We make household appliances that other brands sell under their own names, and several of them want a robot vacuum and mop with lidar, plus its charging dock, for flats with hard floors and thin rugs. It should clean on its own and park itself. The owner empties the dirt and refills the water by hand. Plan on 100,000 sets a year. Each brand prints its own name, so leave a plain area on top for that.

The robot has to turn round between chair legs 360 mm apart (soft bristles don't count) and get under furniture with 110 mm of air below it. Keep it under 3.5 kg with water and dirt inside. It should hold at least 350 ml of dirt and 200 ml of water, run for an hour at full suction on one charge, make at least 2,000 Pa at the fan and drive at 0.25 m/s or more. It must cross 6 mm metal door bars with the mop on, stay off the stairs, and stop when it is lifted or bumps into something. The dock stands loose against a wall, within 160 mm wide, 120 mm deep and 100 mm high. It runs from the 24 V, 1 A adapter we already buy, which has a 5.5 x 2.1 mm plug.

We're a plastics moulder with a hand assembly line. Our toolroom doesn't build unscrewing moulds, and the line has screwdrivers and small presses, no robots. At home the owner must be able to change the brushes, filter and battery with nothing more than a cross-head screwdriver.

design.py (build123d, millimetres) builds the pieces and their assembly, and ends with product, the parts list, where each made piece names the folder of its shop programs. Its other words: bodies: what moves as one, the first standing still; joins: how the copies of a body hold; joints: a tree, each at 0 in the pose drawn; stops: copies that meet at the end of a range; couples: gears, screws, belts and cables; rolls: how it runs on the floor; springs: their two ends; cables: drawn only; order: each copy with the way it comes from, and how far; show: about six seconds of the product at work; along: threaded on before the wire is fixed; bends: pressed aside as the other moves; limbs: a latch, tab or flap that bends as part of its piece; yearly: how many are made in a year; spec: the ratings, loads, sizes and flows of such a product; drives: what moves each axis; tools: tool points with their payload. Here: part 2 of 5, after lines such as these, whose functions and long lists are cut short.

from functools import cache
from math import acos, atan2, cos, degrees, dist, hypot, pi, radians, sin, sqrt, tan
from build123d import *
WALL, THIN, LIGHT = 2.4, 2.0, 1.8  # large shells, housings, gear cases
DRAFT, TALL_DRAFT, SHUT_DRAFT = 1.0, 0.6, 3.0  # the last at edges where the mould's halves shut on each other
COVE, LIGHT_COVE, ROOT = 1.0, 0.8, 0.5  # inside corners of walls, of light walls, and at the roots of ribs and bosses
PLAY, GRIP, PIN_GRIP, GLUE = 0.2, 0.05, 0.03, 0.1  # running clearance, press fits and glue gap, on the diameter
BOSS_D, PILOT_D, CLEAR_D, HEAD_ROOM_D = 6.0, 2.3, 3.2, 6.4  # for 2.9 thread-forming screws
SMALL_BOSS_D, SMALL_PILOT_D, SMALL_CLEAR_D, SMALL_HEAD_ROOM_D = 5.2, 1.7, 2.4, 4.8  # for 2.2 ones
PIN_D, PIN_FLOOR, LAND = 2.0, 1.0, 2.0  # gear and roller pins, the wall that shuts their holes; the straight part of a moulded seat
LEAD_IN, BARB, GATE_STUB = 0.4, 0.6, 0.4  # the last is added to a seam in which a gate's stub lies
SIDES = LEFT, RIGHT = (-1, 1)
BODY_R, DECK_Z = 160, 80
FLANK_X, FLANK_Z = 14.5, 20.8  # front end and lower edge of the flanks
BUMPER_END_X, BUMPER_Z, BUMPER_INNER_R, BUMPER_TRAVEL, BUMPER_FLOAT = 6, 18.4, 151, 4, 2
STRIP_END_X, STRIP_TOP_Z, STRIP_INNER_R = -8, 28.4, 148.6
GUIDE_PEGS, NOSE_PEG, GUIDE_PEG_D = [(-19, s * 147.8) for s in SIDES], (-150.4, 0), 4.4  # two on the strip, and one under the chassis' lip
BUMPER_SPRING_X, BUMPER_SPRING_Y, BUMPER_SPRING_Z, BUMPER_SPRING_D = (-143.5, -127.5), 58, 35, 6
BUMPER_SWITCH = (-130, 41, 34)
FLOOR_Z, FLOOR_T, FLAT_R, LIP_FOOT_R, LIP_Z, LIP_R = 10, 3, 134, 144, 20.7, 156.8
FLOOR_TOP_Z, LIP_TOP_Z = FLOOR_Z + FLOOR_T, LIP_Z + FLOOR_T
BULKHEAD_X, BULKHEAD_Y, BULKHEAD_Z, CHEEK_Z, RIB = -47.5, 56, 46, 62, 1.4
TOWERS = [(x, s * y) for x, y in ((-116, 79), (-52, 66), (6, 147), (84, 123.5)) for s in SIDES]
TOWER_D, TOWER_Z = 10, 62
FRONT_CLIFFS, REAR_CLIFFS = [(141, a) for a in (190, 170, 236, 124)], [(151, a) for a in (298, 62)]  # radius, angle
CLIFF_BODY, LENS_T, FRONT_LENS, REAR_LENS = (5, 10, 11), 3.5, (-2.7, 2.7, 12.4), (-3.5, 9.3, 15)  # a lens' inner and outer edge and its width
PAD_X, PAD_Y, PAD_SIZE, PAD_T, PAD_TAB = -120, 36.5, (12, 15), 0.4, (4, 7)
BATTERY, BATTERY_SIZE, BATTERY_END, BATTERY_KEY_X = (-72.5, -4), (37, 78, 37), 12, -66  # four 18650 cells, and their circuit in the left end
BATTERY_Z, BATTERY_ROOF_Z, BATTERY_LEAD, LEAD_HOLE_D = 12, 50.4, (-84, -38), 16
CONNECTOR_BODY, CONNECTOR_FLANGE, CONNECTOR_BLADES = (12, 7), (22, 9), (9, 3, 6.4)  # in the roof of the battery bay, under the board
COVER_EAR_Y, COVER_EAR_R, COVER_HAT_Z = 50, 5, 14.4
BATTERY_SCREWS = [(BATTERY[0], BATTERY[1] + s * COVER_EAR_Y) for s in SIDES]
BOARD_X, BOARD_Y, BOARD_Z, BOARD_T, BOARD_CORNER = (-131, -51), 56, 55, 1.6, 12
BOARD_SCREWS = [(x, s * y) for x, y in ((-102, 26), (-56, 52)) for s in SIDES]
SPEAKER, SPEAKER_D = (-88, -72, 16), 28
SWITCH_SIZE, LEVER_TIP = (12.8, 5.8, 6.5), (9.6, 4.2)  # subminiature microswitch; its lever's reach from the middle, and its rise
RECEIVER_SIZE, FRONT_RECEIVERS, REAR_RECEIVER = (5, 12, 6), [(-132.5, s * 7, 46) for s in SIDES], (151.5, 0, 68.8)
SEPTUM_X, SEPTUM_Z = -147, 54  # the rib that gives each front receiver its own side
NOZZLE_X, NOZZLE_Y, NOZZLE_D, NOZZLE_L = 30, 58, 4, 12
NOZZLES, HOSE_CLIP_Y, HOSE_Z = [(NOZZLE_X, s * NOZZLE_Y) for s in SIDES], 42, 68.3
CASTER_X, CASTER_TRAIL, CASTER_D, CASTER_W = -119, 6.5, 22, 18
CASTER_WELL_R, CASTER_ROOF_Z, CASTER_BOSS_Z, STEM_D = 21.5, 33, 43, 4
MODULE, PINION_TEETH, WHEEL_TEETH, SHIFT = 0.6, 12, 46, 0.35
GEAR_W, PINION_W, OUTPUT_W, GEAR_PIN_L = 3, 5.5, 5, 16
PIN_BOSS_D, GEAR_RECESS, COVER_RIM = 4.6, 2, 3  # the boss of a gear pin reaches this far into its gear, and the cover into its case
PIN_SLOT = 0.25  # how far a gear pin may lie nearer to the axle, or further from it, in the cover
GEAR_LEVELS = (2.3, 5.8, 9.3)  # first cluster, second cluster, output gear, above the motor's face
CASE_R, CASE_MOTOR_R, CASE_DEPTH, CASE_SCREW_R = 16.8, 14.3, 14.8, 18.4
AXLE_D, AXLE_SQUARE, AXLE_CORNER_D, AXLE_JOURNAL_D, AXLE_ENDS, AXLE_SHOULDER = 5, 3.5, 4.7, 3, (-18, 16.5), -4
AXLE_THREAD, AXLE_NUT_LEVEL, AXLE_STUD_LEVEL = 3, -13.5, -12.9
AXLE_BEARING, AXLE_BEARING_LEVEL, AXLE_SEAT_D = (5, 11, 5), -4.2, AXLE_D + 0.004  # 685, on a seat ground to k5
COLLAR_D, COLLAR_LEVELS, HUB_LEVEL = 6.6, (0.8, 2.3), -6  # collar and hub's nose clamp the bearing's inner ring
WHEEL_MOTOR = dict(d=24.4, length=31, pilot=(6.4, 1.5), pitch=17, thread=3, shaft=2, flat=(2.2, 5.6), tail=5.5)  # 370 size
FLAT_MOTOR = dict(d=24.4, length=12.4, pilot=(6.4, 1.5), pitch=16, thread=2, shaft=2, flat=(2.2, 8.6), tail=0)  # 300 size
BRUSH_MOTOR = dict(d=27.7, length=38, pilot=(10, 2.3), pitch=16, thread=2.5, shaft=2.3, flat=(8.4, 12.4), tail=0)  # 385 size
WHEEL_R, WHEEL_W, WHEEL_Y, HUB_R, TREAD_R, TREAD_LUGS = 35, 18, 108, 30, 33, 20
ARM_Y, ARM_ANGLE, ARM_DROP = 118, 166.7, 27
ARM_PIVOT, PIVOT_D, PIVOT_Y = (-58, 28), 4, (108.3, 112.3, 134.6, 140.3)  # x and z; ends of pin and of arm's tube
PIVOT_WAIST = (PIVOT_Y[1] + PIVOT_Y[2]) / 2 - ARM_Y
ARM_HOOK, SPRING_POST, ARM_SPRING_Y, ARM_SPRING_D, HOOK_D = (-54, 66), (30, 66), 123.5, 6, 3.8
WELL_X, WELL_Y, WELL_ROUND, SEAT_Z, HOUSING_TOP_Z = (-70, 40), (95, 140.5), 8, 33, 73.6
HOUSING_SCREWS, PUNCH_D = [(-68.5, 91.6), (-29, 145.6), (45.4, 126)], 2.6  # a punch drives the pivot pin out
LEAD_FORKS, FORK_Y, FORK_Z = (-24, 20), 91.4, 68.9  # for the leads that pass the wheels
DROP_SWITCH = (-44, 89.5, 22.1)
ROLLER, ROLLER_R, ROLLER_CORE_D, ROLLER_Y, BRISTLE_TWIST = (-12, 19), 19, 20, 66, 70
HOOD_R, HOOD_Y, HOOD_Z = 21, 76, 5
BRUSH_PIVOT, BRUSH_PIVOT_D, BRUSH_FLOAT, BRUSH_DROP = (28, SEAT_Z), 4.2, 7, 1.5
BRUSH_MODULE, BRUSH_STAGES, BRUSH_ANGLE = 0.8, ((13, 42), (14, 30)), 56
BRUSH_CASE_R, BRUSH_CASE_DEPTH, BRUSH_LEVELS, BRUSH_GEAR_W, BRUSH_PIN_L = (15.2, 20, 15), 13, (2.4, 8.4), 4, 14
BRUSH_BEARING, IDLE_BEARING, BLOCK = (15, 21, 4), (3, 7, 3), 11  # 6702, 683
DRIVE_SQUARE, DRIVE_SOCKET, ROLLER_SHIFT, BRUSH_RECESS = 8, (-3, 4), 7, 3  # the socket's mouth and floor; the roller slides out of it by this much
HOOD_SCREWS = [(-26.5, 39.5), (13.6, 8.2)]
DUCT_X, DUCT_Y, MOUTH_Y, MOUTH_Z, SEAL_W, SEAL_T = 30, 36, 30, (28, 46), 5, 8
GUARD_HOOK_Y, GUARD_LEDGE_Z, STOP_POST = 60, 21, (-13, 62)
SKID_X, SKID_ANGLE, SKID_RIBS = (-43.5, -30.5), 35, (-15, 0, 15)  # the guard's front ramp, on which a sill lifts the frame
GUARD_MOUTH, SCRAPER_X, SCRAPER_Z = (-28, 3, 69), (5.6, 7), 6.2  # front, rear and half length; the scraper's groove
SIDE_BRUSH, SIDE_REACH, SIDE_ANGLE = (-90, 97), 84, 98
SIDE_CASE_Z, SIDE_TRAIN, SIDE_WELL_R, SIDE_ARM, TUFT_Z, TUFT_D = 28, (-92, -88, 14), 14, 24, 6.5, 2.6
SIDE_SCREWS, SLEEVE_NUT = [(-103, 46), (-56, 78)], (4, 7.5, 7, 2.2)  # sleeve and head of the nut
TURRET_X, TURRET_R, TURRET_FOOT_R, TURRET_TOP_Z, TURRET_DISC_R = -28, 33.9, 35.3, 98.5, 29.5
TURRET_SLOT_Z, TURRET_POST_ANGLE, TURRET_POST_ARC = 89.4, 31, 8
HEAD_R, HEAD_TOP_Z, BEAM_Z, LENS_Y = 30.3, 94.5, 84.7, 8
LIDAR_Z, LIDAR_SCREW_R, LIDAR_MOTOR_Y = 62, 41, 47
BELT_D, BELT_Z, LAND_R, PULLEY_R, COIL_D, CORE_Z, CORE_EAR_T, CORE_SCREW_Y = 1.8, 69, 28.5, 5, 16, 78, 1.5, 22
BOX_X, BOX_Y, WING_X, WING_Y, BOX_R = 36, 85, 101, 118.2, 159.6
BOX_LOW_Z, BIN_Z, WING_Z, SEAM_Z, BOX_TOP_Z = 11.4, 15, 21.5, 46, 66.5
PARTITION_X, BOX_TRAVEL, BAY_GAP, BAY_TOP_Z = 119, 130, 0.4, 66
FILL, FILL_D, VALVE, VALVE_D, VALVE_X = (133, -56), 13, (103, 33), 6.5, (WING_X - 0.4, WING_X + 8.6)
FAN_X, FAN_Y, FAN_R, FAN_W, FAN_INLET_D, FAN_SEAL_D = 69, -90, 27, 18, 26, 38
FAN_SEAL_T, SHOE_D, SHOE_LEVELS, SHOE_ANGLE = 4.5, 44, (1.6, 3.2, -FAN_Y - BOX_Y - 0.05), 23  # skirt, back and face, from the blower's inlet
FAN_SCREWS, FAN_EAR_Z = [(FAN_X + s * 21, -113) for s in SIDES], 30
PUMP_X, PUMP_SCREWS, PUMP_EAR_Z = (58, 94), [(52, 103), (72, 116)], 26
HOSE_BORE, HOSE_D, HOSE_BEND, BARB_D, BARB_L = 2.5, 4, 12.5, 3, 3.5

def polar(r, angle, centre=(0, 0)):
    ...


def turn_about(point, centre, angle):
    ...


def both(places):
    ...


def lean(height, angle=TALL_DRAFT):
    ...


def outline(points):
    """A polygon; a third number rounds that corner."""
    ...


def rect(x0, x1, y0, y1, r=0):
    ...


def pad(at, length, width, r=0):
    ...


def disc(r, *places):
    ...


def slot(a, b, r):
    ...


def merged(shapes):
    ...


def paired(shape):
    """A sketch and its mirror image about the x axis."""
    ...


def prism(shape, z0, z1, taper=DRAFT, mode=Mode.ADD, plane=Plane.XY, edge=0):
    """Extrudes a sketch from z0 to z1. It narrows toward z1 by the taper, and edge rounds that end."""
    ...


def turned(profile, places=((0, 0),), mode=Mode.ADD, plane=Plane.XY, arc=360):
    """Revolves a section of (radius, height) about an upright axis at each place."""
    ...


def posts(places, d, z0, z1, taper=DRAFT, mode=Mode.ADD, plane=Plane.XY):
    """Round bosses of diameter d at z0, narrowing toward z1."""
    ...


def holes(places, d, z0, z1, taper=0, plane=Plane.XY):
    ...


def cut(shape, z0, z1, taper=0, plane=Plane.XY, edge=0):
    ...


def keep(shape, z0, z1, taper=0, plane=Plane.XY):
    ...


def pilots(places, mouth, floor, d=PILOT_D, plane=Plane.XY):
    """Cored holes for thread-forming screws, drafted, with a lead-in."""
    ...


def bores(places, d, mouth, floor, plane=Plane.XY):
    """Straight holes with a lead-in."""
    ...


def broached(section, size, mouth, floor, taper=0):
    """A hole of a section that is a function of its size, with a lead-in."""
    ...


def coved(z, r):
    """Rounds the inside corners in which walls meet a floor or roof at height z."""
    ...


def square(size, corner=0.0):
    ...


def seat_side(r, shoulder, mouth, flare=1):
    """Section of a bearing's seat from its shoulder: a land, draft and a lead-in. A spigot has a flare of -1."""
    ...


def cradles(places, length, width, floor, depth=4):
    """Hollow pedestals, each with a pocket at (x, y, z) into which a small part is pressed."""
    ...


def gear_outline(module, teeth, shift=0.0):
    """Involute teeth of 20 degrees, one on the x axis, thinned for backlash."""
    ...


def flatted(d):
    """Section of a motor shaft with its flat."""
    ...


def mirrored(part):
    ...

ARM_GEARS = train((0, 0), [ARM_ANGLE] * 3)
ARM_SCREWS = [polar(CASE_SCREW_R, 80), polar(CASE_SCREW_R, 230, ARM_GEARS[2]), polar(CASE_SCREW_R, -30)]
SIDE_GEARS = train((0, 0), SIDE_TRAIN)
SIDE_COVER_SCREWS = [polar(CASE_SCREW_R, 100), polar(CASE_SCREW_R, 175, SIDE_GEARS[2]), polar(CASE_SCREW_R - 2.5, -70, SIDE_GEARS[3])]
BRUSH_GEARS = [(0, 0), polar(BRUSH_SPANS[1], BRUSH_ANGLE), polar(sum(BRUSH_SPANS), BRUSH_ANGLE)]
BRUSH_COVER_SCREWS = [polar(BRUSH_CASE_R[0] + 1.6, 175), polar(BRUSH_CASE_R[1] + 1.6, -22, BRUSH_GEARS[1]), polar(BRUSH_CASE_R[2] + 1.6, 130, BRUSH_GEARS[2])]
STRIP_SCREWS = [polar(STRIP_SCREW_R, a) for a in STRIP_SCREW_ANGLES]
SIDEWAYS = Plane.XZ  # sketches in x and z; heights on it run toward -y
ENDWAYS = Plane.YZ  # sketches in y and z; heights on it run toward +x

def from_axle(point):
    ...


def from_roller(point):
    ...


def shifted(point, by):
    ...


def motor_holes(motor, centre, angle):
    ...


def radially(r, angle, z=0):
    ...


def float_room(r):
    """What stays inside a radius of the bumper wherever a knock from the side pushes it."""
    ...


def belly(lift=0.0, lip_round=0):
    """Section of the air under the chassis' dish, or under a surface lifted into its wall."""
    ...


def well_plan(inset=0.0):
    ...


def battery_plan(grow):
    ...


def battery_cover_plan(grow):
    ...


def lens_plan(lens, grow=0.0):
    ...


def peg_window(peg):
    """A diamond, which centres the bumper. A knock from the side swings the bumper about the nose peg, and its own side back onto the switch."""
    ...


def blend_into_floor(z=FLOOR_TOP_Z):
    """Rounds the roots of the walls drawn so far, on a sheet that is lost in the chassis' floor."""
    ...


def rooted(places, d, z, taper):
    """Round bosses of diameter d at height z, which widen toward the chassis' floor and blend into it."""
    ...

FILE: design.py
def make_chassis():
    root = FLOOR_Z + 1  # what stands on the dish starts inside it and is trimmed to its underside
    bay_x, bay_y, wing_x = BOX_X - BAY_GAP + 0.4, BOX_Y + BAY_GAP, WING_X - BAY_GAP
    front_cliffs, rear_cliffs = ([radially(*p) for p in places] for places in (FRONT_CLIFFS, REAR_CLIFFS))
    pillars, speaker_r = BOARD_SCREWS, SPEAKER_D / 2 + GLUE
    with BuildPart() as chassis:
        turned(outline(belly(FLOOR_T)) - outline(belly(-1)))
        behind_bumper = rect(BUMPER_END_X + BUMPER_TRAVEL + 2, BODY_R, -BODY_R, BODY_R)
        keep(disc(LIP_R, (BUMPER_TRAVEL, 0)) & disc(LIP_R + 0.2) & (float_room(LIP_R + 0.4) + behind_bumper), 0, DECK_Z)
        with BuildPart():  # the battery's well
            prism(battery_plan(0.6 + THIN), root, BATTERY_ROOF_Z + THIN, TALL_DRAFT, edge=COVE + 0.6)
            prism(battery_cover_plan(THIN), root, BATTERY_Z + THIN, 0)
            coved(BATTERY_Z + THIN, COVE)
            posts(BATTERY_SCREWS, 13.4, root, COVER_HAT_Z + THIN)
            posts(BATTERY_SCREWS, BOSS_D, COVER_HAT_Z, COVER_HAT_Z + 9)
        with BuildPart():  # round wells, towers and pillars
            for place, r, z in (((CASTER_X, 0), CASTER_WELL_R, CASTER_ROOF_Z + WALL), (SIDE_BRUSH, SIDE_WELL_R, SIDE_CASE_Z - 2)):
                rooted([place], 2 * (r + THIN - lean(z - root, DRAFT)), z, DRAFT)
            posts([(CASTER_X, 0)], STEM_D + 4.4, CASTER_ROOF_Z, CASTER_BOSS_Z)
            coved(CASTER_ROOF_Z + WALL, COVE)
            prism(merged(c * lens_plan(FRONT_LENS, 0.3 + THIN) for c in front_cliffs), LIP_TOP_Z, root, -DRAFT)
            rooted(TOWERS, TOWER_D, TOWER_Z, TALL_DRAFT)
            rooted(pillars, BOSS_D + 0.6, BOARD_Z, DRAFT)
        with BuildPart():  # wheel wells with the arm's pivot lugs, lower stop and spring post
            prism(paired(well_plan() - well_plan(THIN)), SEAT_Z, root, -TALL_DRAFT)
            blend_into_floor()
            px = ARM_PIVOT[0]
            lugs = rect(WELL_X[0] + 1, px + 5, PIVOT_Y[0] - 1.6, PIVOT_Y[1] - 0.4) + rect(px - 5, px + 5, PIVOT_Y[2] + 1.5, PIVOT_Y[3] - 1)
            prism(paired(lugs), SEAT_Z - 0.5, root, -TALL_DRAFT)
            stop_x, stop_z = turn_about(shifted(ARM_SCREWS[1], (0, WHEEL_R)), ARM_PIVOT, -ARM_DROP)
            prism(paired(pad((stop_x - 0.6, ARM_Y + 3), 5, 3)), stop_z - SMALL_BOSS_D / 2 - 0.2, root, -DRAFT)
            (post_x, post_z), r = SPRING_POST, HOOK_D / 2
            prism(paired(rect(post_x - r, WELL_X[1] - 3.4, ARM_SPRING_Y - r, ARM_SPRING_Y + r)), post_z - 0.6, root, -TALL_DRAFT)
            prism(paired(rect(post_x, WELL_X[1] - 1, ARM_SPRING_Y - 1.2, ARM_SPRING_Y + 1.2)), SEAT_Z - 0.5, root, -TALL_DRAFT)
            posts(both([(post_x, ARM_SPRING_Y)]), HOOK_D - 0.2, post_z - 0.6, HOUSING_TOP_Z - THIN - 0.4)
        with BuildPart():  # box bay with its rails, and the clips of the hose that crosses to the left
            bay = outline([(bay_x, 0), (bay_x, bay_y, 1.4), (wing_x, bay_y), (wing_x, WING_Y), (wing_x - 2.6, WING_Y), (wing_x - 2.6, bay_y + 2.6, 1.4),
                           (bay_x - 2.6, bay_y + 2.6, 4), (bay_x - 2.6, 0)])
            prism(paired(bay), root, BAY_TOP_Z, TALL_DRAFT)
            prism(paired(rect(NOZZLE_X - 3.1, bay_x - 2.4, HOSE_CLIP_Y - RIB / 2, HOSE_CLIP_Y + RIB / 2)), HOSE_Z + 2.5, root, -TALL_DRAFT)
            blend_into_floor()
            prism(paired(rect(bay_x - 1, wing_x - 1, 59, 60.8)), FLOOR_TOP_Z, BIN_Z, 0)
            prism(paired(rect(bay_x - 3, bay_x - 1, HOSE_CLIP_Y - RIB / 2, HOSE_CLIP_Y + RIB / 2)), BAY_TOP_Z - 0.5, root, -TALL_DRAFT)
            cut(pad((NOZZLE_X, 0), HOSE_D - 0.3, 2 * BOX_Y), HOSE_Z + 2.5, HOSE_Z - HOSE_D / 2, TALL_DRAFT)
        with BuildPart():  # nose: the wall behind the bumper, low under its window and springs, the septum and the spring seats
            inner, outer, taper = LIP_FOOT_R + 0.2, LIP_FOOT_R + 3, lean(CHEEK_Z - LIP_TOP_Z)
            turned([(inner - 0.7, LIP_Z + 1), (inner - 0.7, LIP_TOP_Z), (inner, LIP_TOP_Z, ROOT), (inner + taper, CHEEK_Z), (outer - taper, CHEEK_Z),
                    (outer, LIP_TOP_Z, WALL / 2), (outer + 1.5, LIP_TOP_Z), (outer + 1.5, LIP_Z + 1)])
            keep(outline([(0, 0), polar(250, 143), polar(250, 232)]), LIP_Z + 1, CHEEK_Z, TALL_DRAFT)
            cut(rect(-BODY_R, 0, -BUMPER_SPRING_Y - 8, BUMPER_SPRING_Y + 8), STRIP_TOP_Z, CHEEK_Z + 1, -DRAFT)
            prism(rect(SEPTUM_X, FRONT_RECEIVERS[0][0] + 3, -0.6, 0.6), SEPTUM_Z, root, -TALL_DRAFT)
            seat_x, half = BUMPER_SPRING_X[1], BUMPER_SPRING_D / 2 + 0.2
            seat = rect(seat_x - 5, seat_x + 1.4, BUMPER_SPRING_Y - half - 1.4, BUMPER_SPRING_Y + half + 1.4) - rect(seat_x - 6, seat_x,
                BUMPER_SPRING_Y - half, BUMPER_SPRING_Y + half)
            prism(paired(seat), BUMPER_SPRING_Z + 4, root, -TALL_DRAFT)
            prism(paired(rect(seat_x - 4.6, seat_x + 0.5, BUMPER_SPRING_Y - 0.6, BUMPER_SPRING_Y + 0.6)), BUMPER_SPRING_Z - half, root, -TALL_DRAFT)
        with BuildPart():  # bulkhead
            prism(pad((BULKHEAD_X, 0), THIN, 2 * BULKHEAD_Y), BULKHEAD_Z, root, -TALL_DRAFT)
            blend_into_floor()
        with BuildPart():  # screw bosses and cradles
            bosses = ((both(HOUSING_SCREWS), SEAT_Z), (SIDE_SCREWS, SIDE_CASE_Z), (FAN_SCREWS, FAN_EAR_Z - 2), (PUMP_SCREWS, PUMP_EAR_Z))
            for places, z in bosses:
                rooted(places, BOSS_D, z, TALL_DRAFT)
            posts(NOZZLES, NOZZLE_D + 3.6, root, FLOOR_Z + 5)
            rooted([SPEAKER[:2]], SPEAKER_D + 3.2, SPEAKER[2] + 3, DRAFT)
            length, width, height = SWITCH_SIZE
            cradles([(DROP_SWITCH[0], s * DROP_SWITCH[1], DROP_SWITCH[2]) for s in SIDES], length, width, root)
            x, y, z = BUMPER_SWITCH
            cradles([(x, s * y, z) for s in SIDES], height, length, root, width)
            cut(paired(rect(x - height, x + 1 - height / 2, y - length, y + length)), z + 1.5, z + width, -DRAFT)  # open for the lever
            cradles(FRONT_RECEIVERS, *RECEIVER_SIZE[:2], CASTER_ROOF_Z + 0.4, 2.5)
        knee = FLAT_R - 0.4 * FLOOR_T  # the bend between floor and dish is filled to a radius
        turned([(knee - 3, root), (knee - 3, FLOOR_TOP_Z - 0.05), (knee + 0.02, FLOOR_TOP_Z - 0.05, 4), (knee + 3.1, FLOOR_TOP_Z + 3.2),
                (knee + 3.1, root)])
        turned(belly(lip_round=FLOOR_T / 2), mode=Mode.SUBTRACT)
        posts([NOSE_PEG], GUIDE_PEG_D, LIP_Z, BUMPER_Z, 0)
        with BuildPart():
            turned([(LIP_R - THIN, LIP_Z - WALL), (BOX_R, LIP_Z - WALL, 1), (BOX_R, LIP_Z), (LIP_R - THIN, LIP_Z)])
            keep(rect(FLANK_X + 0.6, BODY_R, -BODY_R, BODY_R), 0, DECK_Z)
        # rooms, from below
        key = pad((BATTERY_KEY_X, BATTERY[1] - BATTERY_SIZE[1] / 2), 1.2, 2.4)  # the pack goes in one way only
        with BuildPart(mode=Mode.SUBTRACT):
            prism(pad(BATTERY, BATTERY_SIZE[0] + 1.4, BATTERY_SIZE[1] + 1.4, 1.1), FLOOR_Z, BATTERY_ROOF_Z, TALL_DRAFT, edge=ROOT)
            cut(key, FLOOR_Z, BATTERY_ROOF_Z, -TALL_DRAFT)
        cut(battery_cover_plan(PLAY), FLOOR_Z, BATTERY_Z)
        cut(pad(BATTERY_LEAD, CONNECTOR_BODY[0] + PLAY, CONNECTOR_BODY[1] + PLAY), BATTERY_ROOF_Z, BATTERY_ROOF_Z + THIN)
        holes(BATTERY_SCREWS, 9.8, BATTERY_Z, COVER_HAT_Z)
        pilots(BATTERY_SCREWS, COVER_HAT_Z, COVER_HAT_Z + 9)
        cut(disc(CASTER_WELL_R, (CASTER_X, 0)), FLOOR_Z, CASTER_ROOF_Z, DRAFT, edge=COVE)
        holes([(CASTER_X, 0)], STEM_D + PLAY, CASTER_ROOF_Z, CASTER_BOSS_Z)
        cut(disc(SIDE_WELL_R, SIDE_BRUSH), FLOOR_Z, SIDE_CASE_Z - 2 - THIN, DRAFT, edge=COVE)
        holes([SIDE_BRUSH], AXLE_BEARING[1] + 4 + PLAY, SIDE_CASE_Z - 5, SIDE_CASE_Z)
        for places, lens in ((front_cliffs, FRONT_LENS), (rear_cliffs, REAR_LENS)):
            cut(merged(c * lens_plan(lens, 0.3) for c in places), LIP_Z, FLOOR_Z, -DRAFT)
            cut(merged(c * pad((0, 0), CLIFF_BODY[0] + PLAY, CLIFF_BODY[1] + PLAY) for c in places), LIP_Z, LIP_TOP_Z)
        # screw holes
        holes(TOWERS, HEAD_ROOM_D, TOWER_Z - THIN, FLOOR_Z, -TALL_DRAFT)
        holes(TOWERS, CLEAR_D, TOWER_Z - THIN, TOWER_Z)
        holes(pillars, 3.4, BOARD_Z - 11, FLOOR_Z, -DRAFT)
        pilots(pillars, BOARD_Z, BOARD_Z - 9)
        for places, z in bosses:
            pilots(places, z, z - 10)
            holes(places, 2.8, z - 11.6, FLOOR_Z, -DRAFT)
        # seats of nozzles and speaker
        bores(NOZZLES, NOZZLE_D - GRIP, FLOOR_Z + 5, FLOOR_Z)
        turned([(0, FLOOR_TOP_Z + 2), (SPEAKER_D / 2 - 1, FLOOR_TOP_Z + 2), (SPEAKER_D / 2 - 1, SPEAKER[2]),
                (speaker_r, SPEAKER[2]), (speaker_r, SPEAKER[2] + 3), (0, SPEAKER[2] + 3)], [SPEAKER[:2]], Mode.SUBTRACT)
        holes([SPEAKER[:2]], SPEAKER_D - 2, FLOOR_TOP_Z, FLOOR_TOP_Z + 2)
        holes([SPEAKER[:2], *(polar(7, a, SPEAKER[:2]) for a in range(0, 360, 60))], 3, FLOOR_Z, FLOOR_TOP_Z)
        # openings for wheels, brush, box, bumper and contacts
        add(chassis_openings(), mode=Mode.SUBTRACT)
        cut(merged(slot(shifted(p, (-30, 0)), shifted(p, (BUMPER_FLOAT, 0)), SMALL_BOSS_D / 2 + BUMPER_FLOAT + 0.4) for p in STRIP_SCREWS),
            LIP_Z, LIP_TOP_Z + WALL / 2)
        cut(merged(peg_window(p) for p in GUIDE_PEGS), LIP_Z, LIP_TOP_Z)
        cut(merged(pad((PAD_X, s * PAD_Y + t * (PAD_SIZE[1] / 2 - 0.3)), PAD_TAB[0] + 0.4, 1.2) for s in SIDES for t in SIDES), FLOOR_Z, FLOOR_TOP_Z)
        # notches for the ducts, the pump's spigot and the wheel motors, and the pivots' seats
        cut(rect(bay_x - 4, bay_x + 1, -MOUTH_Y - SEAL_W - 2, MOUTH_Y + SEAL_W + 2), MOUTH_Z[0] - SEAL_W - 3, BAY_TOP_Z, -DRAFT)
        cut(pad((FAN_X, -bay_y - 1), SHOE_D + 2, 5), SEAM_Z - SHOE_D / 2 - 1, BAY_TOP_Z, -DRAFT)
        cut(pad((wing_x - 1, VALVE[0]), 5, 8), VALVE[1] - 4, BAY_TOP_Z, -DRAFT)
        cut(paired(rect(ARM_PIVOT[0] - 3, -30, WELL_Y[0] - 1, WELL_Y[0] + 3)), ARM_PIVOT[1] - 2, SEAT_Z, -DRAFT)
        for side in SIDES:
            holes([ARM_PIVOT], PIVOT_D + PLAY / 2, side * (PIVOT_Y[0] - 0.1), side * (PIVOT_Y[3] + 2), plane=SIDEWAYS)
            holes([ARM_PIVOT], PUNCH_D, side * PIVOT_Y[0], side * (PIVOT_Y[0] - 3), plane=SIDEWAYS)
            holes([BRUSH_PIVOT], BRUSH_PIVOT_D + PLAY, side * (WELL_Y[0] - 1), side * (WELL_Y[0] + 3), plane=SIDEWAYS)
    return chassis.part


def chassis_openings():
    inner_y, outer_y = WELL_Y[0] + THIN + 0.5, WELL_Y[1] - THIN - 0.5
    wheel = outline([(-44, inner_y), (33, inner_y), (37.5, inner_y + 5), (37.5, ARM_Y + 0.5), (22.5, ARM_Y + 0.5), (22.5, outer_y), (-52, outer_y),
                     (-52, ARM_Y + 6), (-44, ARM_Y + 6)])
    front, rear = SKID_X[0] - 1, ROLLER[0] + HOOD_R + 9
    brush = rect(front, rear, -HOOD_Y - 4, HOOD_Y + 7, 2) + rect(ROLLER[0] - 21, rear, -WELL_Y[0] + 1.5, 0, 2)
    brush += rect(0, DUCT_X + 3.2, -DUCT_Y - 3, DUCT_Y + 3, 2) + rect(ROLLER[0] - 9, ROLLER[0] + 9, 0, HOOD_Y + ROLLER_SHIFT + 5, 2)
    with BuildPart() as openings:
        prism(paired(wheel), FLOOR_Z - 1, LIP_TOP_Z + 0.5, 0)
        prism(brush, FLOOR_Z - 1, FLOOR_TOP_Z + 1, 0)
        prism(rect(WING_X - BAY_GAP, BODY_R + 1, -WING_Y - BAY_GAP, WING_Y + BAY_GAP), FLOOR_Z - 1, LIP_TOP_Z + 1, 0)
    return openings.part


def make_battery_cover():
    with BuildPart() as cover:
        prism(battery_cover_plan(0), FLOOR_Z, BATTERY_Z, 0)
        keep(pad(BATTERY, 2 * BATTERY_SIZE[0], 2 * (COVER_EAR_Y + COVER_EAR_R - GATE_STUB)), FLOOR_Z, BATTERY_Z)  # flats for the gate
        posts(BATTERY_SCREWS, 9.4, BATTERY_Z, COVER_HAT_Z, 0)
        holes(BATTERY_SCREWS, HEAD_ROOM_D, FLOOR_Z, COVER_HAT_Z - LIGHT)
        holes(BATTERY_SCREWS, CLEAR_D, FLOOR_Z, COVER_HAT_Z)
    return cover.part


def make_battery_foam():
    with BuildPart() as foam:
        prism(pad((0, 0), 30, 40, 2), 0, 2, 0)
    return foam.part


def charging_pad(bent):
    """A plate under z = 0 with two tabs that stand up through the floor, and are bent over on it."""
    half, r, (width, length) = PAD_SIZE[1] / 2, PAD_T, PAD_TAB
    tip = half - PAD_T - r - (length - FLOOR_T + r - pi / 2 * (r + PAD_T / 2))
    end = [(half, FLOOR_T + PAD_T, r + PAD_T), (tip, FLOOR_T + PAD_T, 0), (tip, FLOOR_T, 0), (half - PAD_T, FLOOR_T, r)]
    side = [(half, -PAD_T, r + PAD_T), *(end if bent else [(half, length, 0), (half - PAD_T, length, 0)]), (half - PAD_T, 0, r)]
    with BuildPart() as contact:
        prism(outline(side + [(-y, z, corner) for y, z, corner in side[::-1]]), -width / 2, width / 2, 0, plane=ENDWAYS)
        prism(pad((0, 0), PAD_SIZE[0], PAD_SIZE[1] - 2.4, 1), -PAD_T, 0, 0)
    return contact.part


def make_charging_pad():
    return charging_pad(bent=True)


def make_nozzle():
    with BuildPart() as nozzle:
        r = NOZZLE_D / 2
        turned([(0.6, 0), (r - 0.3, 0), (r, 0.3), (r, 5), (r + 1, 5), (r + 1, 6.2), (BARB_D / 2 + 0.1, 6.2), (BARB_D / 2 - 0.05, NOZZLE_L), (0.6, NOZZLE_L)])
    return nozzle.part


# ---------------------------------------------------------------- gearing of wheels and side brush

def pinion(module, teeth, width, shaft, shift):
    """It is pressed on as far as the shaft's flat goes."""
    with BuildPart() as gear:
        prism(gear_outline(module, teeth, shift), 0, width, 0)
        broached(flatted, shaft - GRIP, 0, width)
    return gear.part


def make_motor_pinion():
    return pinion(MODULE, PINION_TEETH, GEAR_W + 0.3, WHEEL_MOTOR["shaft"], SHIFT)


def make_cluster_gear():
    with BuildPart() as gear:
        prism(gear_outline(MODULE, WHEEL_TEETH, -SHIFT), 0, GEAR_W, 0)
        prism(gear_outline(MODULE, PINION_TEETH, SHIFT), GEAR_W, GEAR_W + PINION_W, 0)
        holes([(0, 0)], PIN_BOSS_D + 0.6, 0, GEAR_RECESS)
        bores([(0, 0)], PIN_D + PLAY / 2, GEAR_RECESS, GEAR_W + PINION_W)
    return gear.part


def make_output_gear():
    with BuildPart() as gear:
        prism(gear_outline(MODULE, WHEEL_TEETH, -SHIFT), 0, OUTPUT_W, 0)
        turned(rect(4.6, 10.5, 2.5, OUTPUT_W), mode=Mode.SUBTRACT)
        broached(square, AXLE_SQUARE - GRIP, 0, OUTPUT_W)
    return gear.part


def axle_section(seat_r, stud_r):
    """Before the squares are formed."""
    (low, high), corner_r, journal_r, gear_top = AXLE_ENDS, AXLE_CORNER_D / 2, AXLE_JOURNAL_D / 2, GEAR_LEVELS[2] + OUTPUT_W
    return [(0, low), (stud_r, low), (stud_r, AXLE_STUD_LEVEL), (corner_r, AXLE_STUD_LEVEL), (corner_r, AXLE_SHOULDER), (seat_r, AXLE_SHOULDER + LEAD_IN),
            (seat_r, COLLAR_LEVELS[0]), (COLLAR_D / 2, COLLAR_LEVELS[0]), (COLLAR_D / 2, COLLAR_LEVELS[1]), (AXLE_D / 2, COLLAR_LEVELS[1]),
            (AXLE_D / 2, GEAR_LEVELS[2]), (corner_r, GEAR_LEVELS[2]), (corner_r, gear_top), (journal_r, gear_top), (journal_r, high - LEAD_IN),
            (journal_r - LEAD_IN, high), (0, high)]


def make_axle():
    """A square at each end carries the torque; the thin end runs in the gear cover, and an M3 nut on the other holds the hub."""
    with BuildPart() as axle:
        turned(axle_section(AXLE_SEAT_D / 2, AXLE_THREAD / 2 - 0.16))
        posts([(0, 0)], AXLE_THREAD, AXLE_ENDS[0], AXLE_NUT_LEVEL + 0.1, 0)
        for ends in ((AXLE_STUD_LEVEL, AXLE_SHOULDER), (GEAR_LEVELS[2], GEAR_LEVELS[2] + OUTPUT_W)):
            cut(disc(AXLE_D) - square(AXLE_SQUARE), *ends)
    return axle.part


def case_lobes(centres, inset=0.0):
    return [slot(a, b, r - inset) for a, b, r in zip(centres, centres[1:], (CASE_R, CASE_R, CASE_MOTOR_R))]


def case_plan(centres, inset=0.0):
    return merged(case_lobes(centres, inset))


def gear_case(centres, screws, motor, motor_angle):
    """The tray of a three-stage gearbox: its motor is on the underside; its pins and its output bearing are pressed in from above."""
    seat, low = (AXLE_BEARING[1] - GRIP) / 2, AXLE_BEARING_LEVEL
    prism(case_plan(centres) + disc(SMALL_BOSS_D / 2 + lean(CASE_DEPTH, DRAFT), *screws), 0, CASE_DEPTH)
    for lobe in case_lobes(centres, LIGHT):
        cut(lobe, CASE_DEPTH, LIGHT, DRAFT, edge=LIGHT_COVE)
    posts([(0, 0)], AXLE_BEARING[1] + 4, 0, low - 1.2)
    coved(0, LIGHT_COVE)
    turned([(0, low - 1.2), (seat - 1.3, low - 1.2), (seat - 1.2, low), *seat_side(seat, low, LIGHT), (0, LIGHT)], mode=Mode.SUBTRACT)
    for centre, level in zip(centres[1:3], GEAR_LEVELS[1::-1]):
        posts([centre], PIN_BOSS_D, LIGHT, level + GEAR_RECESS - PLAY)
        bores([centre], PIN_D - PIN_GRIP, level + GEAR_RECESS - PLAY, PIN_FLOOR)
    holes([centres[3]], motor["pilot"][0] + 0.1, 0, LIGHT)
    holes(motor_holes(motor, centres[3], motor_angle), motor["thread"] + 0.3, 0, LIGHT)
    pilots(screws, CASE_DEPTH, 3, SMALL_PILOT_D)

def gear_cover(centres, screws, hook=None):
    """Its rim finds the case, and its holes take the ends of the pins. It keeps the pinion on its shaft, and on an arm bears the far end of the spring's hook."""
    pin_end, first_boss = PIN_FLOOR + GEAR_PIN_L + PLAY, GEAR_LEVELS[0] + GEAR_W + PINION_W + PLAY
    with BuildPart() as cover:
        if hook:
            prism(slot(hook, centres[3], 3.6) - disc(HOOK_D / 2, hook), CASE_DEPTH, CASE_DEPTH + LIGHT, 0)
        prism(case_plan(centres) + disc(SMALL_BOSS_D / 2, *screws), CASE_DEPTH, CASE_DEPTH + LIGHT, 0)
        with BuildPart():
            prism(case_plan(centres, LIGHT + PLAY / 2), CASE_DEPTH, CASE_DEPTH - COVER_RIM, 6 * DRAFT)
            cut(case_plan(centres, LIGHT + 1.6) + disc(CASE_R + 1), CASE_DEPTH - COVER_RIM, CASE_DEPTH)
        posts([centres[2]], PIN_BOSS_D, CASE_DEPTH, first_boss)
        posts([centres[1], centres[0]], 5.4, CASE_DEPTH, CASE_DEPTH - 0.3, 0)
        posts(centres[1:3], PIN_BOSS_D, CASE_DEPTH + LIGHT, pin_end + PIN_FLOOR, 0)
        for centre, mouth_level in zip(centres[1:3], (CASE_DEPTH - 0.3, first_boss)):  # slots toward the axle: acetal shrinks more than the case
            ends = [polar(s * PIN_SLOT, degrees(atan2(centre[1], centre[0])), centre) for s in SIDES]
            broached(lambda size: slot(*ends, size / 2), PIN_D + PLAY / 4, mouth_level, pin_end)
        posts([centres[3]], 5.6, CASE_DEPTH, GEAR_LEVELS[1] + 0.1)
        holes([centres[3]], 3, GEAR_LEVELS[1], CASE_DEPTH - 1, DRAFT)
        bores([centres[0]], AXLE_JOURNAL_D + PLAY / 2, CASE_DEPTH - 0.3, CASE_DEPTH + LIGHT)
        holes(screws, SMALL_CLEAR_D, CASE_DEPTH, CASE_DEPTH + LIGHT)
    return cover.part


# ---------------------------------------------------------------- wheel modules and caster

@cache
def make_left_arm_case():
    pivot, hook, motor = from_axle(ARM_PIVOT), from_axle(ARM_HOOK), ARM_GEARS[3]
    with BuildPart() as case:
        prism(slot(pivot, motor, PIVOT_D / 2 + 2.2) + slot(hook, motor, 3.6), 0, LIGHT, 2 * DRAFT)
        prism(slot(pivot, polar(CASE_MOTOR_R - 1, degrees(atan2(pivot[1] - motor[1], pivot[0] - motor[0])), motor), 1.1), LIGHT, CASE_DEPTH - 1)
        gear_case(ARM_GEARS, ARM_SCREWS, WHEEL_MOTOR, ARM_ANGLE + 90)
        posts([pivot], PIVOT_D + 4.2, LIGHT, PIVOT_Y[2] - ARM_Y)
        posts([pivot], PIVOT_D + 4.4, 0, PIVOT_Y[1] - ARM_Y)
        for end in PIVOT_Y[1:3]:
            holes([pivot], PIVOT_D + PLAY / 2, PIVOT_WAIST, end - ARM_Y, -TALL_DRAFT)
        posts([hook], HOOK_D + 0.08, LIGHT, CASE_DEPTH + LIGHT, TALL_DRAFT)
    return case.part


def make_right_arm_case():
    return mirrored(make_left_arm_case())


def make_left_arm_cover():
    return gear_cover(ARM_GEARS, ARM_SCREWS, from_axle(ARM_HOOK))


def make_right_arm_cover():
    return mirrored(make_left_arm_cover())


def make_wheel_hub():
    half, root = WHEEL_W / 2, HUB_LEVEL + ARM_Y - WHEEL_Y
    flare = lean(half, DRAFT)
    with BuildPart() as hub:
        turned([(HUB_R - flare, -half), (HUB_R, 0), (HUB_R - flare, half), (HUB_R - THIN + flare, half), (HUB_R - THIN, 1), (0, 1), (0, -1), (HUB_R - THIN, -1),
                (HUB_R - THIN + flare, -half)])
        posts([(0, 0)], 8.6, 1, root)
        posts([(0, 0)], COLLAR_D + 0.2, root, AXLE_BEARING_LEVEL + ARM_Y - WHEEL_Y, 0)
        posts([(0, 0)], 8.6, -1, AXLE_NUT_LEVEL + ARM_Y - WHEEL_Y)
        prism(disc(10.2) - disc(8.6), 1, half - 0.5)
        for face_z in SIDES:
            coved(face_z, COVE)
        prism(merged(radially(0, a) * rect(6.8, HUB_R - 1.2, -0.75, 0.75, ROOT) for a in range(0, 360, 60)), -1, 2 - half)
        fillet(hub.edges(Select.NEW), ROOT)
        for side in SIDES:
            cut(square(AXLE_SQUARE + PLAY / 4), 0, side * half, -TALL_DRAFT)
    return hub.part


def make_tyre():
    """Two staggered rows of lugs."""
    half, step = WHEEL_W / 2, 360 / TREAD_LUGS
    with BuildPart() as tyre:
        for side, start in ((1, 90), (-1, 90 + step / 2)):
            lugs = merged(radially(0, start + k * step) * rect(0, WHEEL_R + 1, -3.2, 3.2) for k in range(TREAD_LUGS))
            prism((lugs & disc(WHEEL_R)) + disc(TREAD_R), 0, side * half, TALL_DRAFT)
        turned([(0, -half), (HUB_R - lean(half, DRAFT), -half), (HUB_R, 0), (HUB_R - lean(half, DRAFT), half), (0, half)], mode=Mode.SUBTRACT)
    return tyre.part


def motor_notch():
    return prism(rect(-64.5, -29.5, WELL_Y[0] - 2, WELL_Y[0] + 5), SEAT_Z, 61, SHUT_DRAFT, Mode.PRIVATE)


@cache
def make_right_wheel_housing():
    stop_x, stop_z = shifted(ARM_SCREWS[0], (0, WHEEL_R))
    with BuildPart() as housing:
        prism(well_plan(), SEAT_Z, HOUSING_TOP_Z, TALL_DRAFT, edge=3)
        prism(merged(slot(p, shifted(p, inward), 4) for p, inward in zip(HOUSING_SCREWS, ((2, 9), (0, -6), (-6, 0)))), SEAT_Z, SEAT_Z + THIN, 0)
        # a tab that shuts the pivot pin in
        prism(pad((ARM_PIVOT[0], WELL_Y[1] + 0.4), 5, 3), SEAT_Z, SEAT_Z + THIN, 0)
        prism(pad((ARM_PIVOT[0], WELL_Y[1] + 1.1), 5, 1.6), SEAT_Z, ARM_PIVOT[1] - PIVOT_D / 2)
        with BuildPart():  # forks for the leads
            prism(merged(rect(x - RIB / 2, x + RIB / 2, FORK_Y, WELL_Y[0] + 1.2) for x in LEAD_FORKS), HOUSING_TOP_Z, SEAT_Z, -TALL_DRAFT)
            cut(rect(*WELL_X, FORK_Y + RIB, WELL_Y[0] + 3), HOUSING_TOP_Z, FORK_Z, DRAFT)
        cut(well_plan(THIN), SEAT_Z, HOUSING_TOP_Z - THIN, TALL_DRAFT, edge=1)
        prism(rect(stop_x - 1.2, stop_x + 1.2, ARM_SPRING_Y + 4.5, WELL_Y[1] - 1.2), HOUSING_TOP_Z - 1.5, stop_z + SMALL_BOSS_D / 2 + 0.1)
        add(motor_notch(), mode=Mode.SUBTRACT)
        holes(HOUSING_SCREWS, CLEAR_D, SEAT_Z, SEAT_Z + THIN)
        holes([BRUSH_PIVOT], BRUSH_PIVOT_D + PLAY, 1 - WELL_Y[0], -3 - WELL_Y[0], plane=SIDEWAYS)
    return housing.part


def make_left_wheel_housing():
    return mirrored(make_right_wheel_housing())


def make_caster_fork():
    top, axle_z, gap = CASTER_ROOF_Z, CASTER_D / 2, CASTER_W / 2 + 0.4
    cheek = outline([(CASTER_TRAIL - 4, axle_z - 4, 3), (CASTER_TRAIL + 4, axle_z - 4, 3), (14, top - 5.5), (-10, top - 5.5)])
    with BuildPart() as fork:
        with BuildPart():
            prism(paired(rect(-20, 20, gap, gap + 2.2)), axle_z - 4, top - 5, -TALL_DRAFT)
            keep(cheek, -20, 20, plane=SIDEWAYS)
        posts([(0, 0)], 2 * (CASTER_WELL_R - 1.4), top - 6, top - 3.6, 0)
        posts([(0, 0)], STEM_D + 4.4, top - 3.6, top)
        holes([(0, 0)], STEM_D - GRIP, top - 6, top)
        holes([(CASTER_TRAIL, axle_z)], PIN_D - GRIP, -20, 20, plane=SIDEWAYS)
    return fork.part


def barrel(d, width, crown):
    """Section of a crowned roller on a 2 mm pin."""
    with BuildSketch() as section:
        with BuildLine():
            ThreePointArc((d / 2 - crown, -width / 2), (d / 2, 0), (d / 2 - crown, width / 2))
            bore, lead = (PIN_D + PLAY) / 2, width / 12
            Polyline((d / 2 - crown, width / 2), (bore + 0.3, width / 2), (bore, width / 2 - lead), (bore, lead - width / 2), (bore + 0.3, -width / 2),
                     (d / 2 - crown, -width / 2))
        make_face()
    return section.sketch


def make_caster_roller():
    with BuildPart() as roller:
        turned(barrel(CASTER_D, CASTER_W, 1.6))
        for side in SIDES:
            prism(disc(CASTER_D / 2 - 3.2) - disc(2.9), side * CASTER_W / 2, side * 1.2, DRAFT, Mode.SUBTRACT)
    return roller.part


def make_caster_stem():
    """Its head lies under z = 0; the groove takes a DIN 6799 clip."""
    r, groove = STEM_D / 2, CASTER_BOSS_Z + 0.2 - (CASTER_ROOF_Z - 6)
    with BuildPart() as stem:
        turned([(0, -1.4), (3.5, -1.4, 0.4), (3.5, 0), (r, 0), (r, groove), (1.6, groove), (1.6, groove + 0.65), (r, groove + 0.65),
                (r, groove + 2.2, 0.3), (0, groove + 2.2)])
    return stem.part


# ---------------------------------------------------------------- main brush

def hood_form(grow):
    """Tunnel over the roller and the duct that leaves it; grow 0 is the room inside."""
    (x, z), r = ROLLER, HOOD_R + grow
    splay = lean(z - HOOD_Z, DRAFT)
    tunnel = (disc(r, ROLLER) & rect(x - r, x + r, z, z + r)) + outline([(x - r - splay, HOOD_Z), (x + r + splay, HOOD_Z), (x + r, z), (x - r, z)])
    rear, half = DUCT_X - THIN + grow, MOUTH_Y + 2 + grow
    roof = outline([(x, HOOD_Z), (rear + 1, HOOD_Z), (rear + 1, MOUTH_Z[1] + 3 + grow), (rear - 6, MOUTH_Z[1] + 3 + grow), (x, z + r - 2)])
    with BuildPart() as form:
        prism(outline([(x, -DUCT_Y - grow), (rear + 0.2, -half), (rear + 0.2, half), (x, DUCT_Y + grow)]), HOOD_Z, MOUTH_Z[1] + 10, TALL_DRAFT)
        keep(roof, -HOOD_Y, HOOD_Y, plane=SIDEWAYS)
        prism(tunnel, -HOOD_Y, HOOD_Y, 0, plane=SIDEWAYS)
    return form.part


def mouth(grow=0.0):
    return rect(-MOUTH_Y - grow, MOUTH_Y + grow, MOUTH_Z[0] - grow, MOUTH_Z[1] + grow, 1 + grow)


def skid(lift=0.0, rear=DUCT_X + 10, front=SKID_X[0] - 5):
    """Section of the air under the brush guard and its front ramp, or under a surface lifted into its wall."""
    knee, z = SKID_X[1] + lift * tan(radians(SKID_ANGLE / 2)), HOOD_Z - THIN + lift
    return outline([(front, -FLOOR_Z), (rear, -FLOOR_Z), (rear, z), (knee, z), (front, z + (knee - front) * tan(radians(SKID_ANGLE)))])


def make_brush_hood():
    reach = HOOD_R + THIN
    (top_x, top_z), (low_x, low_z) = HOOD_SCREWS
    lugs = disc(2.8, *HOOD_SCREWS) + outline([(top_x - 2.8, top_z), (top_x - 2.95, top_z - 7), (top_x + 5, top_z), (top_x + 2, top_z + 2)]) + rect(low_x - 4,
        low_x + 2.8, HOOD_Z, low_z)
    with BuildPart() as hood:
        add(hood_form(THIN))
        for side in SIDES:
            prism(lugs, side * HOOD_Y, side * (HOOD_Y - 8), 0, plane=SIDEWAYS)
        prism(paired(pad((ROLLER[0], GUARD_HOOK_Y), 2 * reach + 3, 9)), HOOD_Z, GUARD_LEDGE_Z)
        add(hood_form(0), mode=Mode.SUBTRACT)
        cut(skid(THIN), -HOOD_Y, HOOD_Y, plane=SIDEWAYS)
        cut(mouth(), DUCT_X - 4, DUCT_X + 1, plane=ENDWAYS)
        for side in SIDES:
            pilots(HOOD_SCREWS, side * HOOD_Y, side * (HOOD_Y - 6), SMALL_PILOT_D, SIDEWAYS)
    return hood.part


def make_duct_seal():
    """Drawn free; the box squeezes it to 6."""
    with BuildPart() as seal:
        prism(rect(-MOUTH_Y - SEAL_W, MOUTH_Y + SEAL_W, MOUTH_Z[0] - SEAL_W, MOUTH_Z[1] + SEAL_W, 3) - rect(1 - MOUTH_Y, MOUTH_Y - 1, MOUTH_Z[0] + 1,
            MOUTH_Z[1] - 1, 1), 0, SEAL_T, 0)
    return seal.part


def hood_end():
    """What both ends of the brush frame have: the wall that shuts the tunnel, the ribbed pivot and the foot that stops its drop."""
    pivot, low, r = from_roller(BRUSH_PIVOT), HOOD_Z - ROLLER[1], HOOD_R + THIN
    foot = from_roller(turn_about((ROLLER[0] - r - 12, FLOOR_TOP_Z), BRUSH_PIVOT, -BRUSH_DROP))[1]
    screws = [from_roller(p) for p in HOOD_SCREWS]
    wall = (disc(r) & rect(-r, r, 0, r)) + rect(-r, r + 5.4, low, 0) + disc(3.4, screws[0]) + slot((r - 8, 2), pivot, 4.2) + rect(-r - 13, 0, foot, foot + 5, 1)
    prism(wall - Pos(-ROLLER[0], -ROLLER[1]) * skid(THIN, ROLLER[0]), 0, THIN, 2 * DRAFT)
    posts([pivot], BRUSH_PIVOT_D, WELL_Y[0] + THIN - HOOD_Y, WELL_Y[0] - 0.8 - HOOD_Y, 0)
    posts([pivot], 7, WELL_Y[0] - 0.8 - HOOD_Y, THIN, -DRAFT)
    prism(slot((BLOCK - 2, 0), pivot, 0.9), THIN, BRUSH_CASE_DEPTH - 2)
    holes([pivot], 3.2, 0, WELL_Y[0] - 3 - HOOD_Y, DRAFT)
    holes(screws, SMALL_CLEAR_D, 0, THIN)


def brush_case_plan(inset=0.0):
    radii = [r - inset for r in BRUSH_CASE_R]
    return slot(BRUSH_GEARS[0], BRUSH_GEARS[2], radii[2]) + disc(radii[1], BRUSH_GEARS[1]) + disc(radii[0])


def make_brush_gear_case():
    _, outside, width = BRUSH_BEARING
    with BuildPart() as case:
        hood_end()
        prism(brush_case_plan() + disc(SMALL_BOSS_D / 2 + lean(BRUSH_CASE_DEPTH, DRAFT), *BRUSH_COVER_SCREWS), 0, BRUSH_CASE_DEPTH)
        cut(brush_case_plan(LIGHT), BRUSH_CASE_DEPTH, THIN, DRAFT, edge=LIGHT_COVE)
        posts([(0, 0)], outside + 4, 0, THIN - width - 1)
        coved(0, LIGHT_COVE)
        turned([(0, -width), (outside / 2 - 1, -width), (outside / 2 - 1, THIN - width), *seat_side((outside - GRIP) / 2, THIN - width, THIN), (0, THIN)],
               mode=Mode.SUBTRACT)
        posts([BRUSH_GEARS[1]], PIN_BOSS_D, THIN, BRUSH_LEVELS[0] + BRUSH_RECESS - PLAY)
        bores([BRUSH_GEARS[1]], PIN_D - PIN_GRIP, BRUSH_LEVELS[0] + BRUSH_RECESS - PLAY, PIN_FLOOR)
        holes([BRUSH_GEARS[2]], BRUSH_MOTOR["pilot"][0] + 0.1, 0, THIN)
        holes(motor_holes(BRUSH_MOTOR, BRUSH_GEARS[2], BRUSH_ANGLE + 90), BRUSH_MOTOR["thread"] + 0.3, 0, THIN)
        pilots(BRUSH_COVER_SCREWS, BRUSH_CASE_DEPTH, 3, SMALL_PILOT_D)
    return case.part


def make_brush_gear_cover():
    top, pin_end = BRUSH_CASE_DEPTH + LIGHT, PIN_FLOOR + BRUSH_PIN_L + PLAY
    with BuildPart() as cover:
        prism(brush_case_plan() + disc(SMALL_BOSS_D / 2, *BRUSH_COVER_SCREWS), BRUSH_CASE_DEPTH, top, 0)
        posts([BRUSH_GEARS[1]], 5.4, BRUSH_CASE_DEPTH, BRUSH_LEVELS[1] + BRUSH_GEAR_W + 0.2, 0)
        posts([BRUSH_GEARS[1]], PIN_BOSS_D, top, pin_end + PIN_FLOOR, 0)
        bores([BRUSH_GEARS[1]], PIN_D + PLAY / 4, BRUSH_LEVELS[1] + BRUSH_GEAR_W + 0.2, pin_end)
        posts([polar(-8, BRUSH_ANGLE)], 2.6, BRUSH_CASE_DEPTH, BRUSH_LEVELS[0] + BRUSH_GEAR_W + 0.3)  # keeps the drive gear in its bearing
        holes(BRUSH_COVER_SCREWS, SMALL_CLEAR_D, BRUSH_CASE_DEPTH, top)
    return cover.part


def make_brush_end_plate():
    with BuildPart() as plate:
        hood_end()
        cut(rect(-BLOCK / 2 - 0.1, BLOCK / 2 + 0.1, -ROLLER[1], BLOCK / 2), 0, THIN)
    return mirrored(plate.part)


def make_brush_pinion():
    return pinion(BRUSH_MODULE, BRUSH_STAGES[0][0], BRUSH_GEAR_W, BRUSH_MOTOR["shaft"], SHIFT)


def make_brush_cluster_gear():
    (_, wheel), (small, _) = BRUSH_STAGES
    step = BRUSH_LEVELS[1] - BRUSH_LEVELS[0]
    with BuildPart() as gear:
        prism(gear_outline(BRUSH_MODULE, small, SHIFT), 0, step, 0)
        prism(gear_outline(BRUSH_MODULE, wheel, -SHIFT), step, step + BRUSH_GEAR_W, 0)
        turned(rect(3.2, 13, step + 2, step + BRUSH_GEAR_W), mode=Mode.SUBTRACT)
        holes([(0, 0)], PIN_BOSS_D + 0.6, 0, BRUSH_RECESS)
        bores([(0, 0)], PIN_D + PLAY / 2, BRUSH_RECESS, step + BRUSH_GEAR_W)
    return gear.part


def make_brush_drive_gear():
    """Its hub runs in the bearing, and takes the roller's square end."""
    mouth_z, floor = (level - BRUSH_LEVELS[0] for level in DRIVE_SOCKET)
    r, shoulder = (BRUSH_BEARING[0] + GRIP) / 2, THIN - BRUSH_LEVELS[0]
    with BuildPart() as gear:
        prism(gear_outline(BRUSH_MODULE, BRUSH_STAGES[1][1], -SHIFT), 0, BRUSH_GEAR_W, 0)
        turned([(0, 0), (r + 0.9, 0), (r + 0.9, shoulder), (r, shoulder), (r, mouth_z + LEAD_IN), (r - LEAD_IN, mouth_z), (0, mouth_z)])
        broached(square, DRIVE_SQUARE + PLAY / 2, mouth_z, floor, TALL_DRAFT)
    return gear.part


def make_roller_core():
    with BuildPart() as core:
        turned(rect(ROLLER_CORE_D / 2 - THIN, ROLLER_CORE_D / 2, -ROLLER_Y, ROLLER_Y))
    return core.part


def roller_cap():
    """A plug for the core, with a flange that keeps hair from the bearings."""
    r = ROLLER_CORE_D / 2 - THIN + GRIP / 2
    turned([(r - 1.8, -3), (r - 0.3, -3), (r, -2.7), (r, 0), (14, 0), (14, 2), (0, 2), (0, 0), (r - 1.8, 0)])


def make_roller_drive_cap():
    tip = HOOD_Y - ROLLER_Y + DRIVE_SOCKET[1] - 2 * PLAY
    with BuildPart() as cap:
        roller_cap()
        prism(square(DRIVE_SQUARE, 1), 2, tip, TALL_DRAFT, edge=0.5)
        holes([(0, 0)], DRIVE_SQUARE - 3.6, 0, tip - THIN, DRAFT)
    return cap.part


def make_roller_idle_cap():
    with BuildPart() as cap:
        roller_cap()
        posts([(0, 0)], 7, 2, HOOD_Y - ROLLER_Y - 3)
        holes([(0, 0)], IDLE_BEARING[0] - GRIP, 0, HOOD_Y - ROLLER_Y)
    return cap.part


def make_bearing_block():
    """Slides into the end plate's slot from outside, up to its flange; the guard holds it there."""
    _, outside, width = IDLE_BEARING
    with BuildPart() as block:
        prism(square(BLOCK + 4, 1), THIN, THIN + 1.6, 0)
        prism(square(BLOCK, 1), THIN, -1.6, TALL_DRAFT, edge=0.6)
        bores([(0, 0)], outside - GRIP, -1.6, width - 1.6)
        holes([(0, 0)], outside - 2, 0, THIN + 1.6)
    return block.part


def guard_hook_cores(top, out=1.2, mode=Mode.PRIVATE):
    """The room under the guard's four barbs, up from its underside and out into the hooks; it tapers with them."""
    reach = HOOD_R + THIN + 1.5
    plan = merged(rect(ROLLER[0] + s * (reach - 3.2), ROLLER[0] + s * (reach + out), GUARD_HOOK_Y - 4, GUARD_HOOK_Y + 4) for s in SIDES)
    return prism(paired(plan), HOOD_Z - THIN, top, SHUT_DRAFT, mode)


def make_brush_guard():
    x, reach, low = ROLLER[0], HOOD_R + THIN + 1.5, HOOD_Z - THIN
    rear, (mouth_front, mouth_rear, half), tail = DUCT_X - THIN - 0.4, GUARD_MOUTH, ROLLER[0] + reach + 4
    finger_y, sill_x = HOOD_Y + THIN + 1.6 + PLAY, SCRAPER_X[1] + LIGHT
    slope = [(mouth_rear, HOOD_Z), (rear, HOOD_Z), (rear - 0.4, MOUTH_Z[0]), (rear - 2.6, MOUTH_Z[0])]
    with BuildPart() as guard:
        # plate with its front ramp
        prism(skid(THIN) - skid(), -2 * HOOD_Y, 2 * HOOD_Y, 0, plane=SIDEWAYS)
        plan = rect(SKID_X[0], tail, 0.3 - HOOD_Y, HOOD_Y + THIN, 2) + rect(x - 6, x + 6, 0, finger_y + LIGHT, 1)
        keep(plan + outline([(x, -DUCT_Y - THIN), (DUCT_X, -MOUTH_Y - 4), (DUCT_X, MOUTH_Y + 4), (x, DUCT_Y + THIN)]), 0, ROLLER[1])
        cut(rect(mouth_front, mouth_rear, -half, half, 2), low, HOOD_Z)
        # the ramp up which the dirt is thrown: low over the scraper's groove, and hollow with ribs under the duct
        with BuildPart():
            prism(rect(x, DUCT_X, -MOUTH_Y - 1.3, MOUTH_Y + 1.3), HOOD_Z, MOUTH_Z[0])
            prism(rect(x, sill_x, -half - LIGHT, half + LIGHT), HOOD_Z, MOUTH_Z[0])
            keep(outline(slope), -HOOD_Y, HOOD_Y, plane=SIDEWAYS)
        with BuildPart(mode=Mode.SUBTRACT) as hollows:
            prism(rect(sill_x, rear - 1.8, 0.6 - MOUTH_Y, MOUTH_Y - 0.6) - merged(pad((rear, y), 60, 1.2) for y in SKID_RIBS), low, MOUTH_Z[0], TALL_DRAFT)
            keep(outline([(mouth_rear + 0.8, low), (rear + 1, low), (rear + 1, MOUTH_Z[0] + 0.8)]), -HOOD_Y, HOOD_Y, plane=SIDEWAYS)
            fillet(hollows.edges().filter_by(lambda e: e.center().Z > HOOD_Z), ROOT)
        cut(rect(*SCRAPER_X, -half, half), low, SCRAPER_Z, TALL_DRAFT)
        # hooks: square barbs in front, and behind barbs that let go over a 45 degree ramp
        inner, ledge = reach - PLAY / 2, GUARD_LEDGE_Z
        hook = lambda fall: [(inner + 0.22, low), (inner + 1.9, low), (inner + 1.5, ledge + 3), (inner + 0.3, ledge + 3), (inner - 0.9, ledge + 1.2),
                             (inner - 0.9, ledge + 0.1 + 0.7 * fall), (inner, ledge + 0.1 - 0.2 * fall)]
        guard_hook_cores(ledge, mode=Mode.SUBTRACT)
        with BuildPart():
            prism(merged(outline([(x + side * a, z) for a, z in hook(side > 0)]) for side in SIDES) - skid(), -HOOD_Y, HOOD_Y, 0, plane=SIDEWAYS)
            guard_hook_cores(ledge + 4, 4, Mode.INTERSECT)
        # a post under the bearing block, and a finger behind it
        prism(rect(x - 4, x + 4, HOOD_Y + 0.1, HOOD_Y + THIN - 0.1), HOOD_Z, ROLLER[1] - BLOCK / 2)
        prism(rect(x - 4, x + 4, finger_y - 0.2, finger_y + LIGHT), HOOD_Z, ROLLER[1] - 3, edge=0.6)
    return guard.part


def scraper_section():
    """A foot that is tight in the guard's groove, and a blade that trails on the floor."""
    (front, rear), low = SCRAPER_X, HOOD_Z - THIN
    return [(front - GRIP, SCRAPER_Z), (front - GRIP, low), (front + 0.8, 0), (front + 1.5, 0), (rear + GRIP, low), (rear + GRIP, SCRAPER_Z)]


def make_scraper():
    with BuildPart() as scraper:
        prism(outline(scraper_section()), -GUARD_MOUTH[2], GUARD_MOUTH[2], 0)
    return scraper.part


# ---------------------------------------------------------------- side brush

def make_side_gear_case():
    ears = [(x - SIDE_BRUSH[0], y - SIDE_BRUSH[1]) for x, y in SIDE_SCREWS]
    with BuildPart() as case:
        prism(slot(ears[0], SIDE_GEARS[2], 3.8) + slot(ears[1], SIDE_GEARS[3], 3.8), 0, LIGHT, 2 * DRAFT)
        gear_case(SIDE_GEARS, SIDE_COVER_SCREWS, FLAT_MOTOR, SIDE_TRAIN[2] + 90)
        holes(ears, CLEAR_D, 0, LIGHT)
    return case.part


def make_side_gear_cover():
    return gear_cover(SIDE_GEARS, SIDE_COVER_SCREWS)


def make_side_brush_hub():
    low, square_z, nose_z = TUFT_Z - 2.4, SIDE_CASE_Z + AXLE_NUT_LEVEL, SIDE_CASE_Z + AXLE_BEARING_LEVEL
    sleeve_d, _, head_d, _ = SLEEVE_NUT
    with BuildPart() as hub:
        turned([(0, low), (SIDE_WELL_R - 2, low, 1.5), (SIDE_WELL_R - 2.2, FLOOR_Z + 4), (SIDE_WELL_R - 3.7, FLOOR_Z + 4),
                (SIDE_WELL_R - 3.9, low + WALL), (0, low + WALL)])
        posts([(0, 0)], 11.4, low + 1, TUFT_Z + THIN)
        posts([(0, 0)], 8.6, TUFT_Z + THIN, SIDE_CASE_Z + HUB_LEVEL)
        posts([(0, 0)], COLLAR_D + 0.2, SIDE_CASE_Z + HUB_LEVEL, nose_z, 0)
        for side in SIDES:
            posts([(0, TUFT_Z)], 4.6, side * (SIDE_WELL_R - 3.4), side * SIDE_ARM, 0, plane=ENDWAYS)
            holes([(0, TUFT_Z)], TUFT_D, side * (SIDE_ARM - 10), side * SIDE_ARM, plane=ENDWAYS)
        cut(square(AXLE_SQUARE + PLAY / 4), square_z, nose_z, -TALL_DRAFT)
        holes([(0, 0)], sleeve_d + PLAY, square_z, TUFT_Z, -DRAFT)
        holes([(0, 0)], head_d + 0.6, TUFT_Z, low)
    return hub.part


# ---------------------------------------------------------------- turret and lidar, about the turret's axis

def turret_window():
    """One of the three openings between the posts, centred on +x."""
    span = 120 - TURRET_POST_ARC
    with BuildPart() as window:
        turned([(HEAD_R - 1, DECK_Z + 0.45), (TURRET_FOOT_R + 2, DECK_Z + 0.05), (TURRET_FOOT_R + 2, TURRET_SLOT_Z + 0.2), (HEAD_R - 1, TURRET_SLOT_Z - 0.25)],
               plane=Plane.XY.rotated((0, 0, -span / 2)), arc=span)
        fillet([e for e in window.edges().filter_by(GeomType.LINE) if abs(e.tangent_at().Z) < 0.5], 1.6)
    return window.part


def belt_notch():
    return prism(Rot(0, 0, -TURRET_POST_ANGLE - 60) * rect(-20, 20, 20, LIDAR_MOTOR_Y), LIDAR_Z + THIN, BELT_Z + 3, SHUT_DRAFT, Mode.PRIVATE)
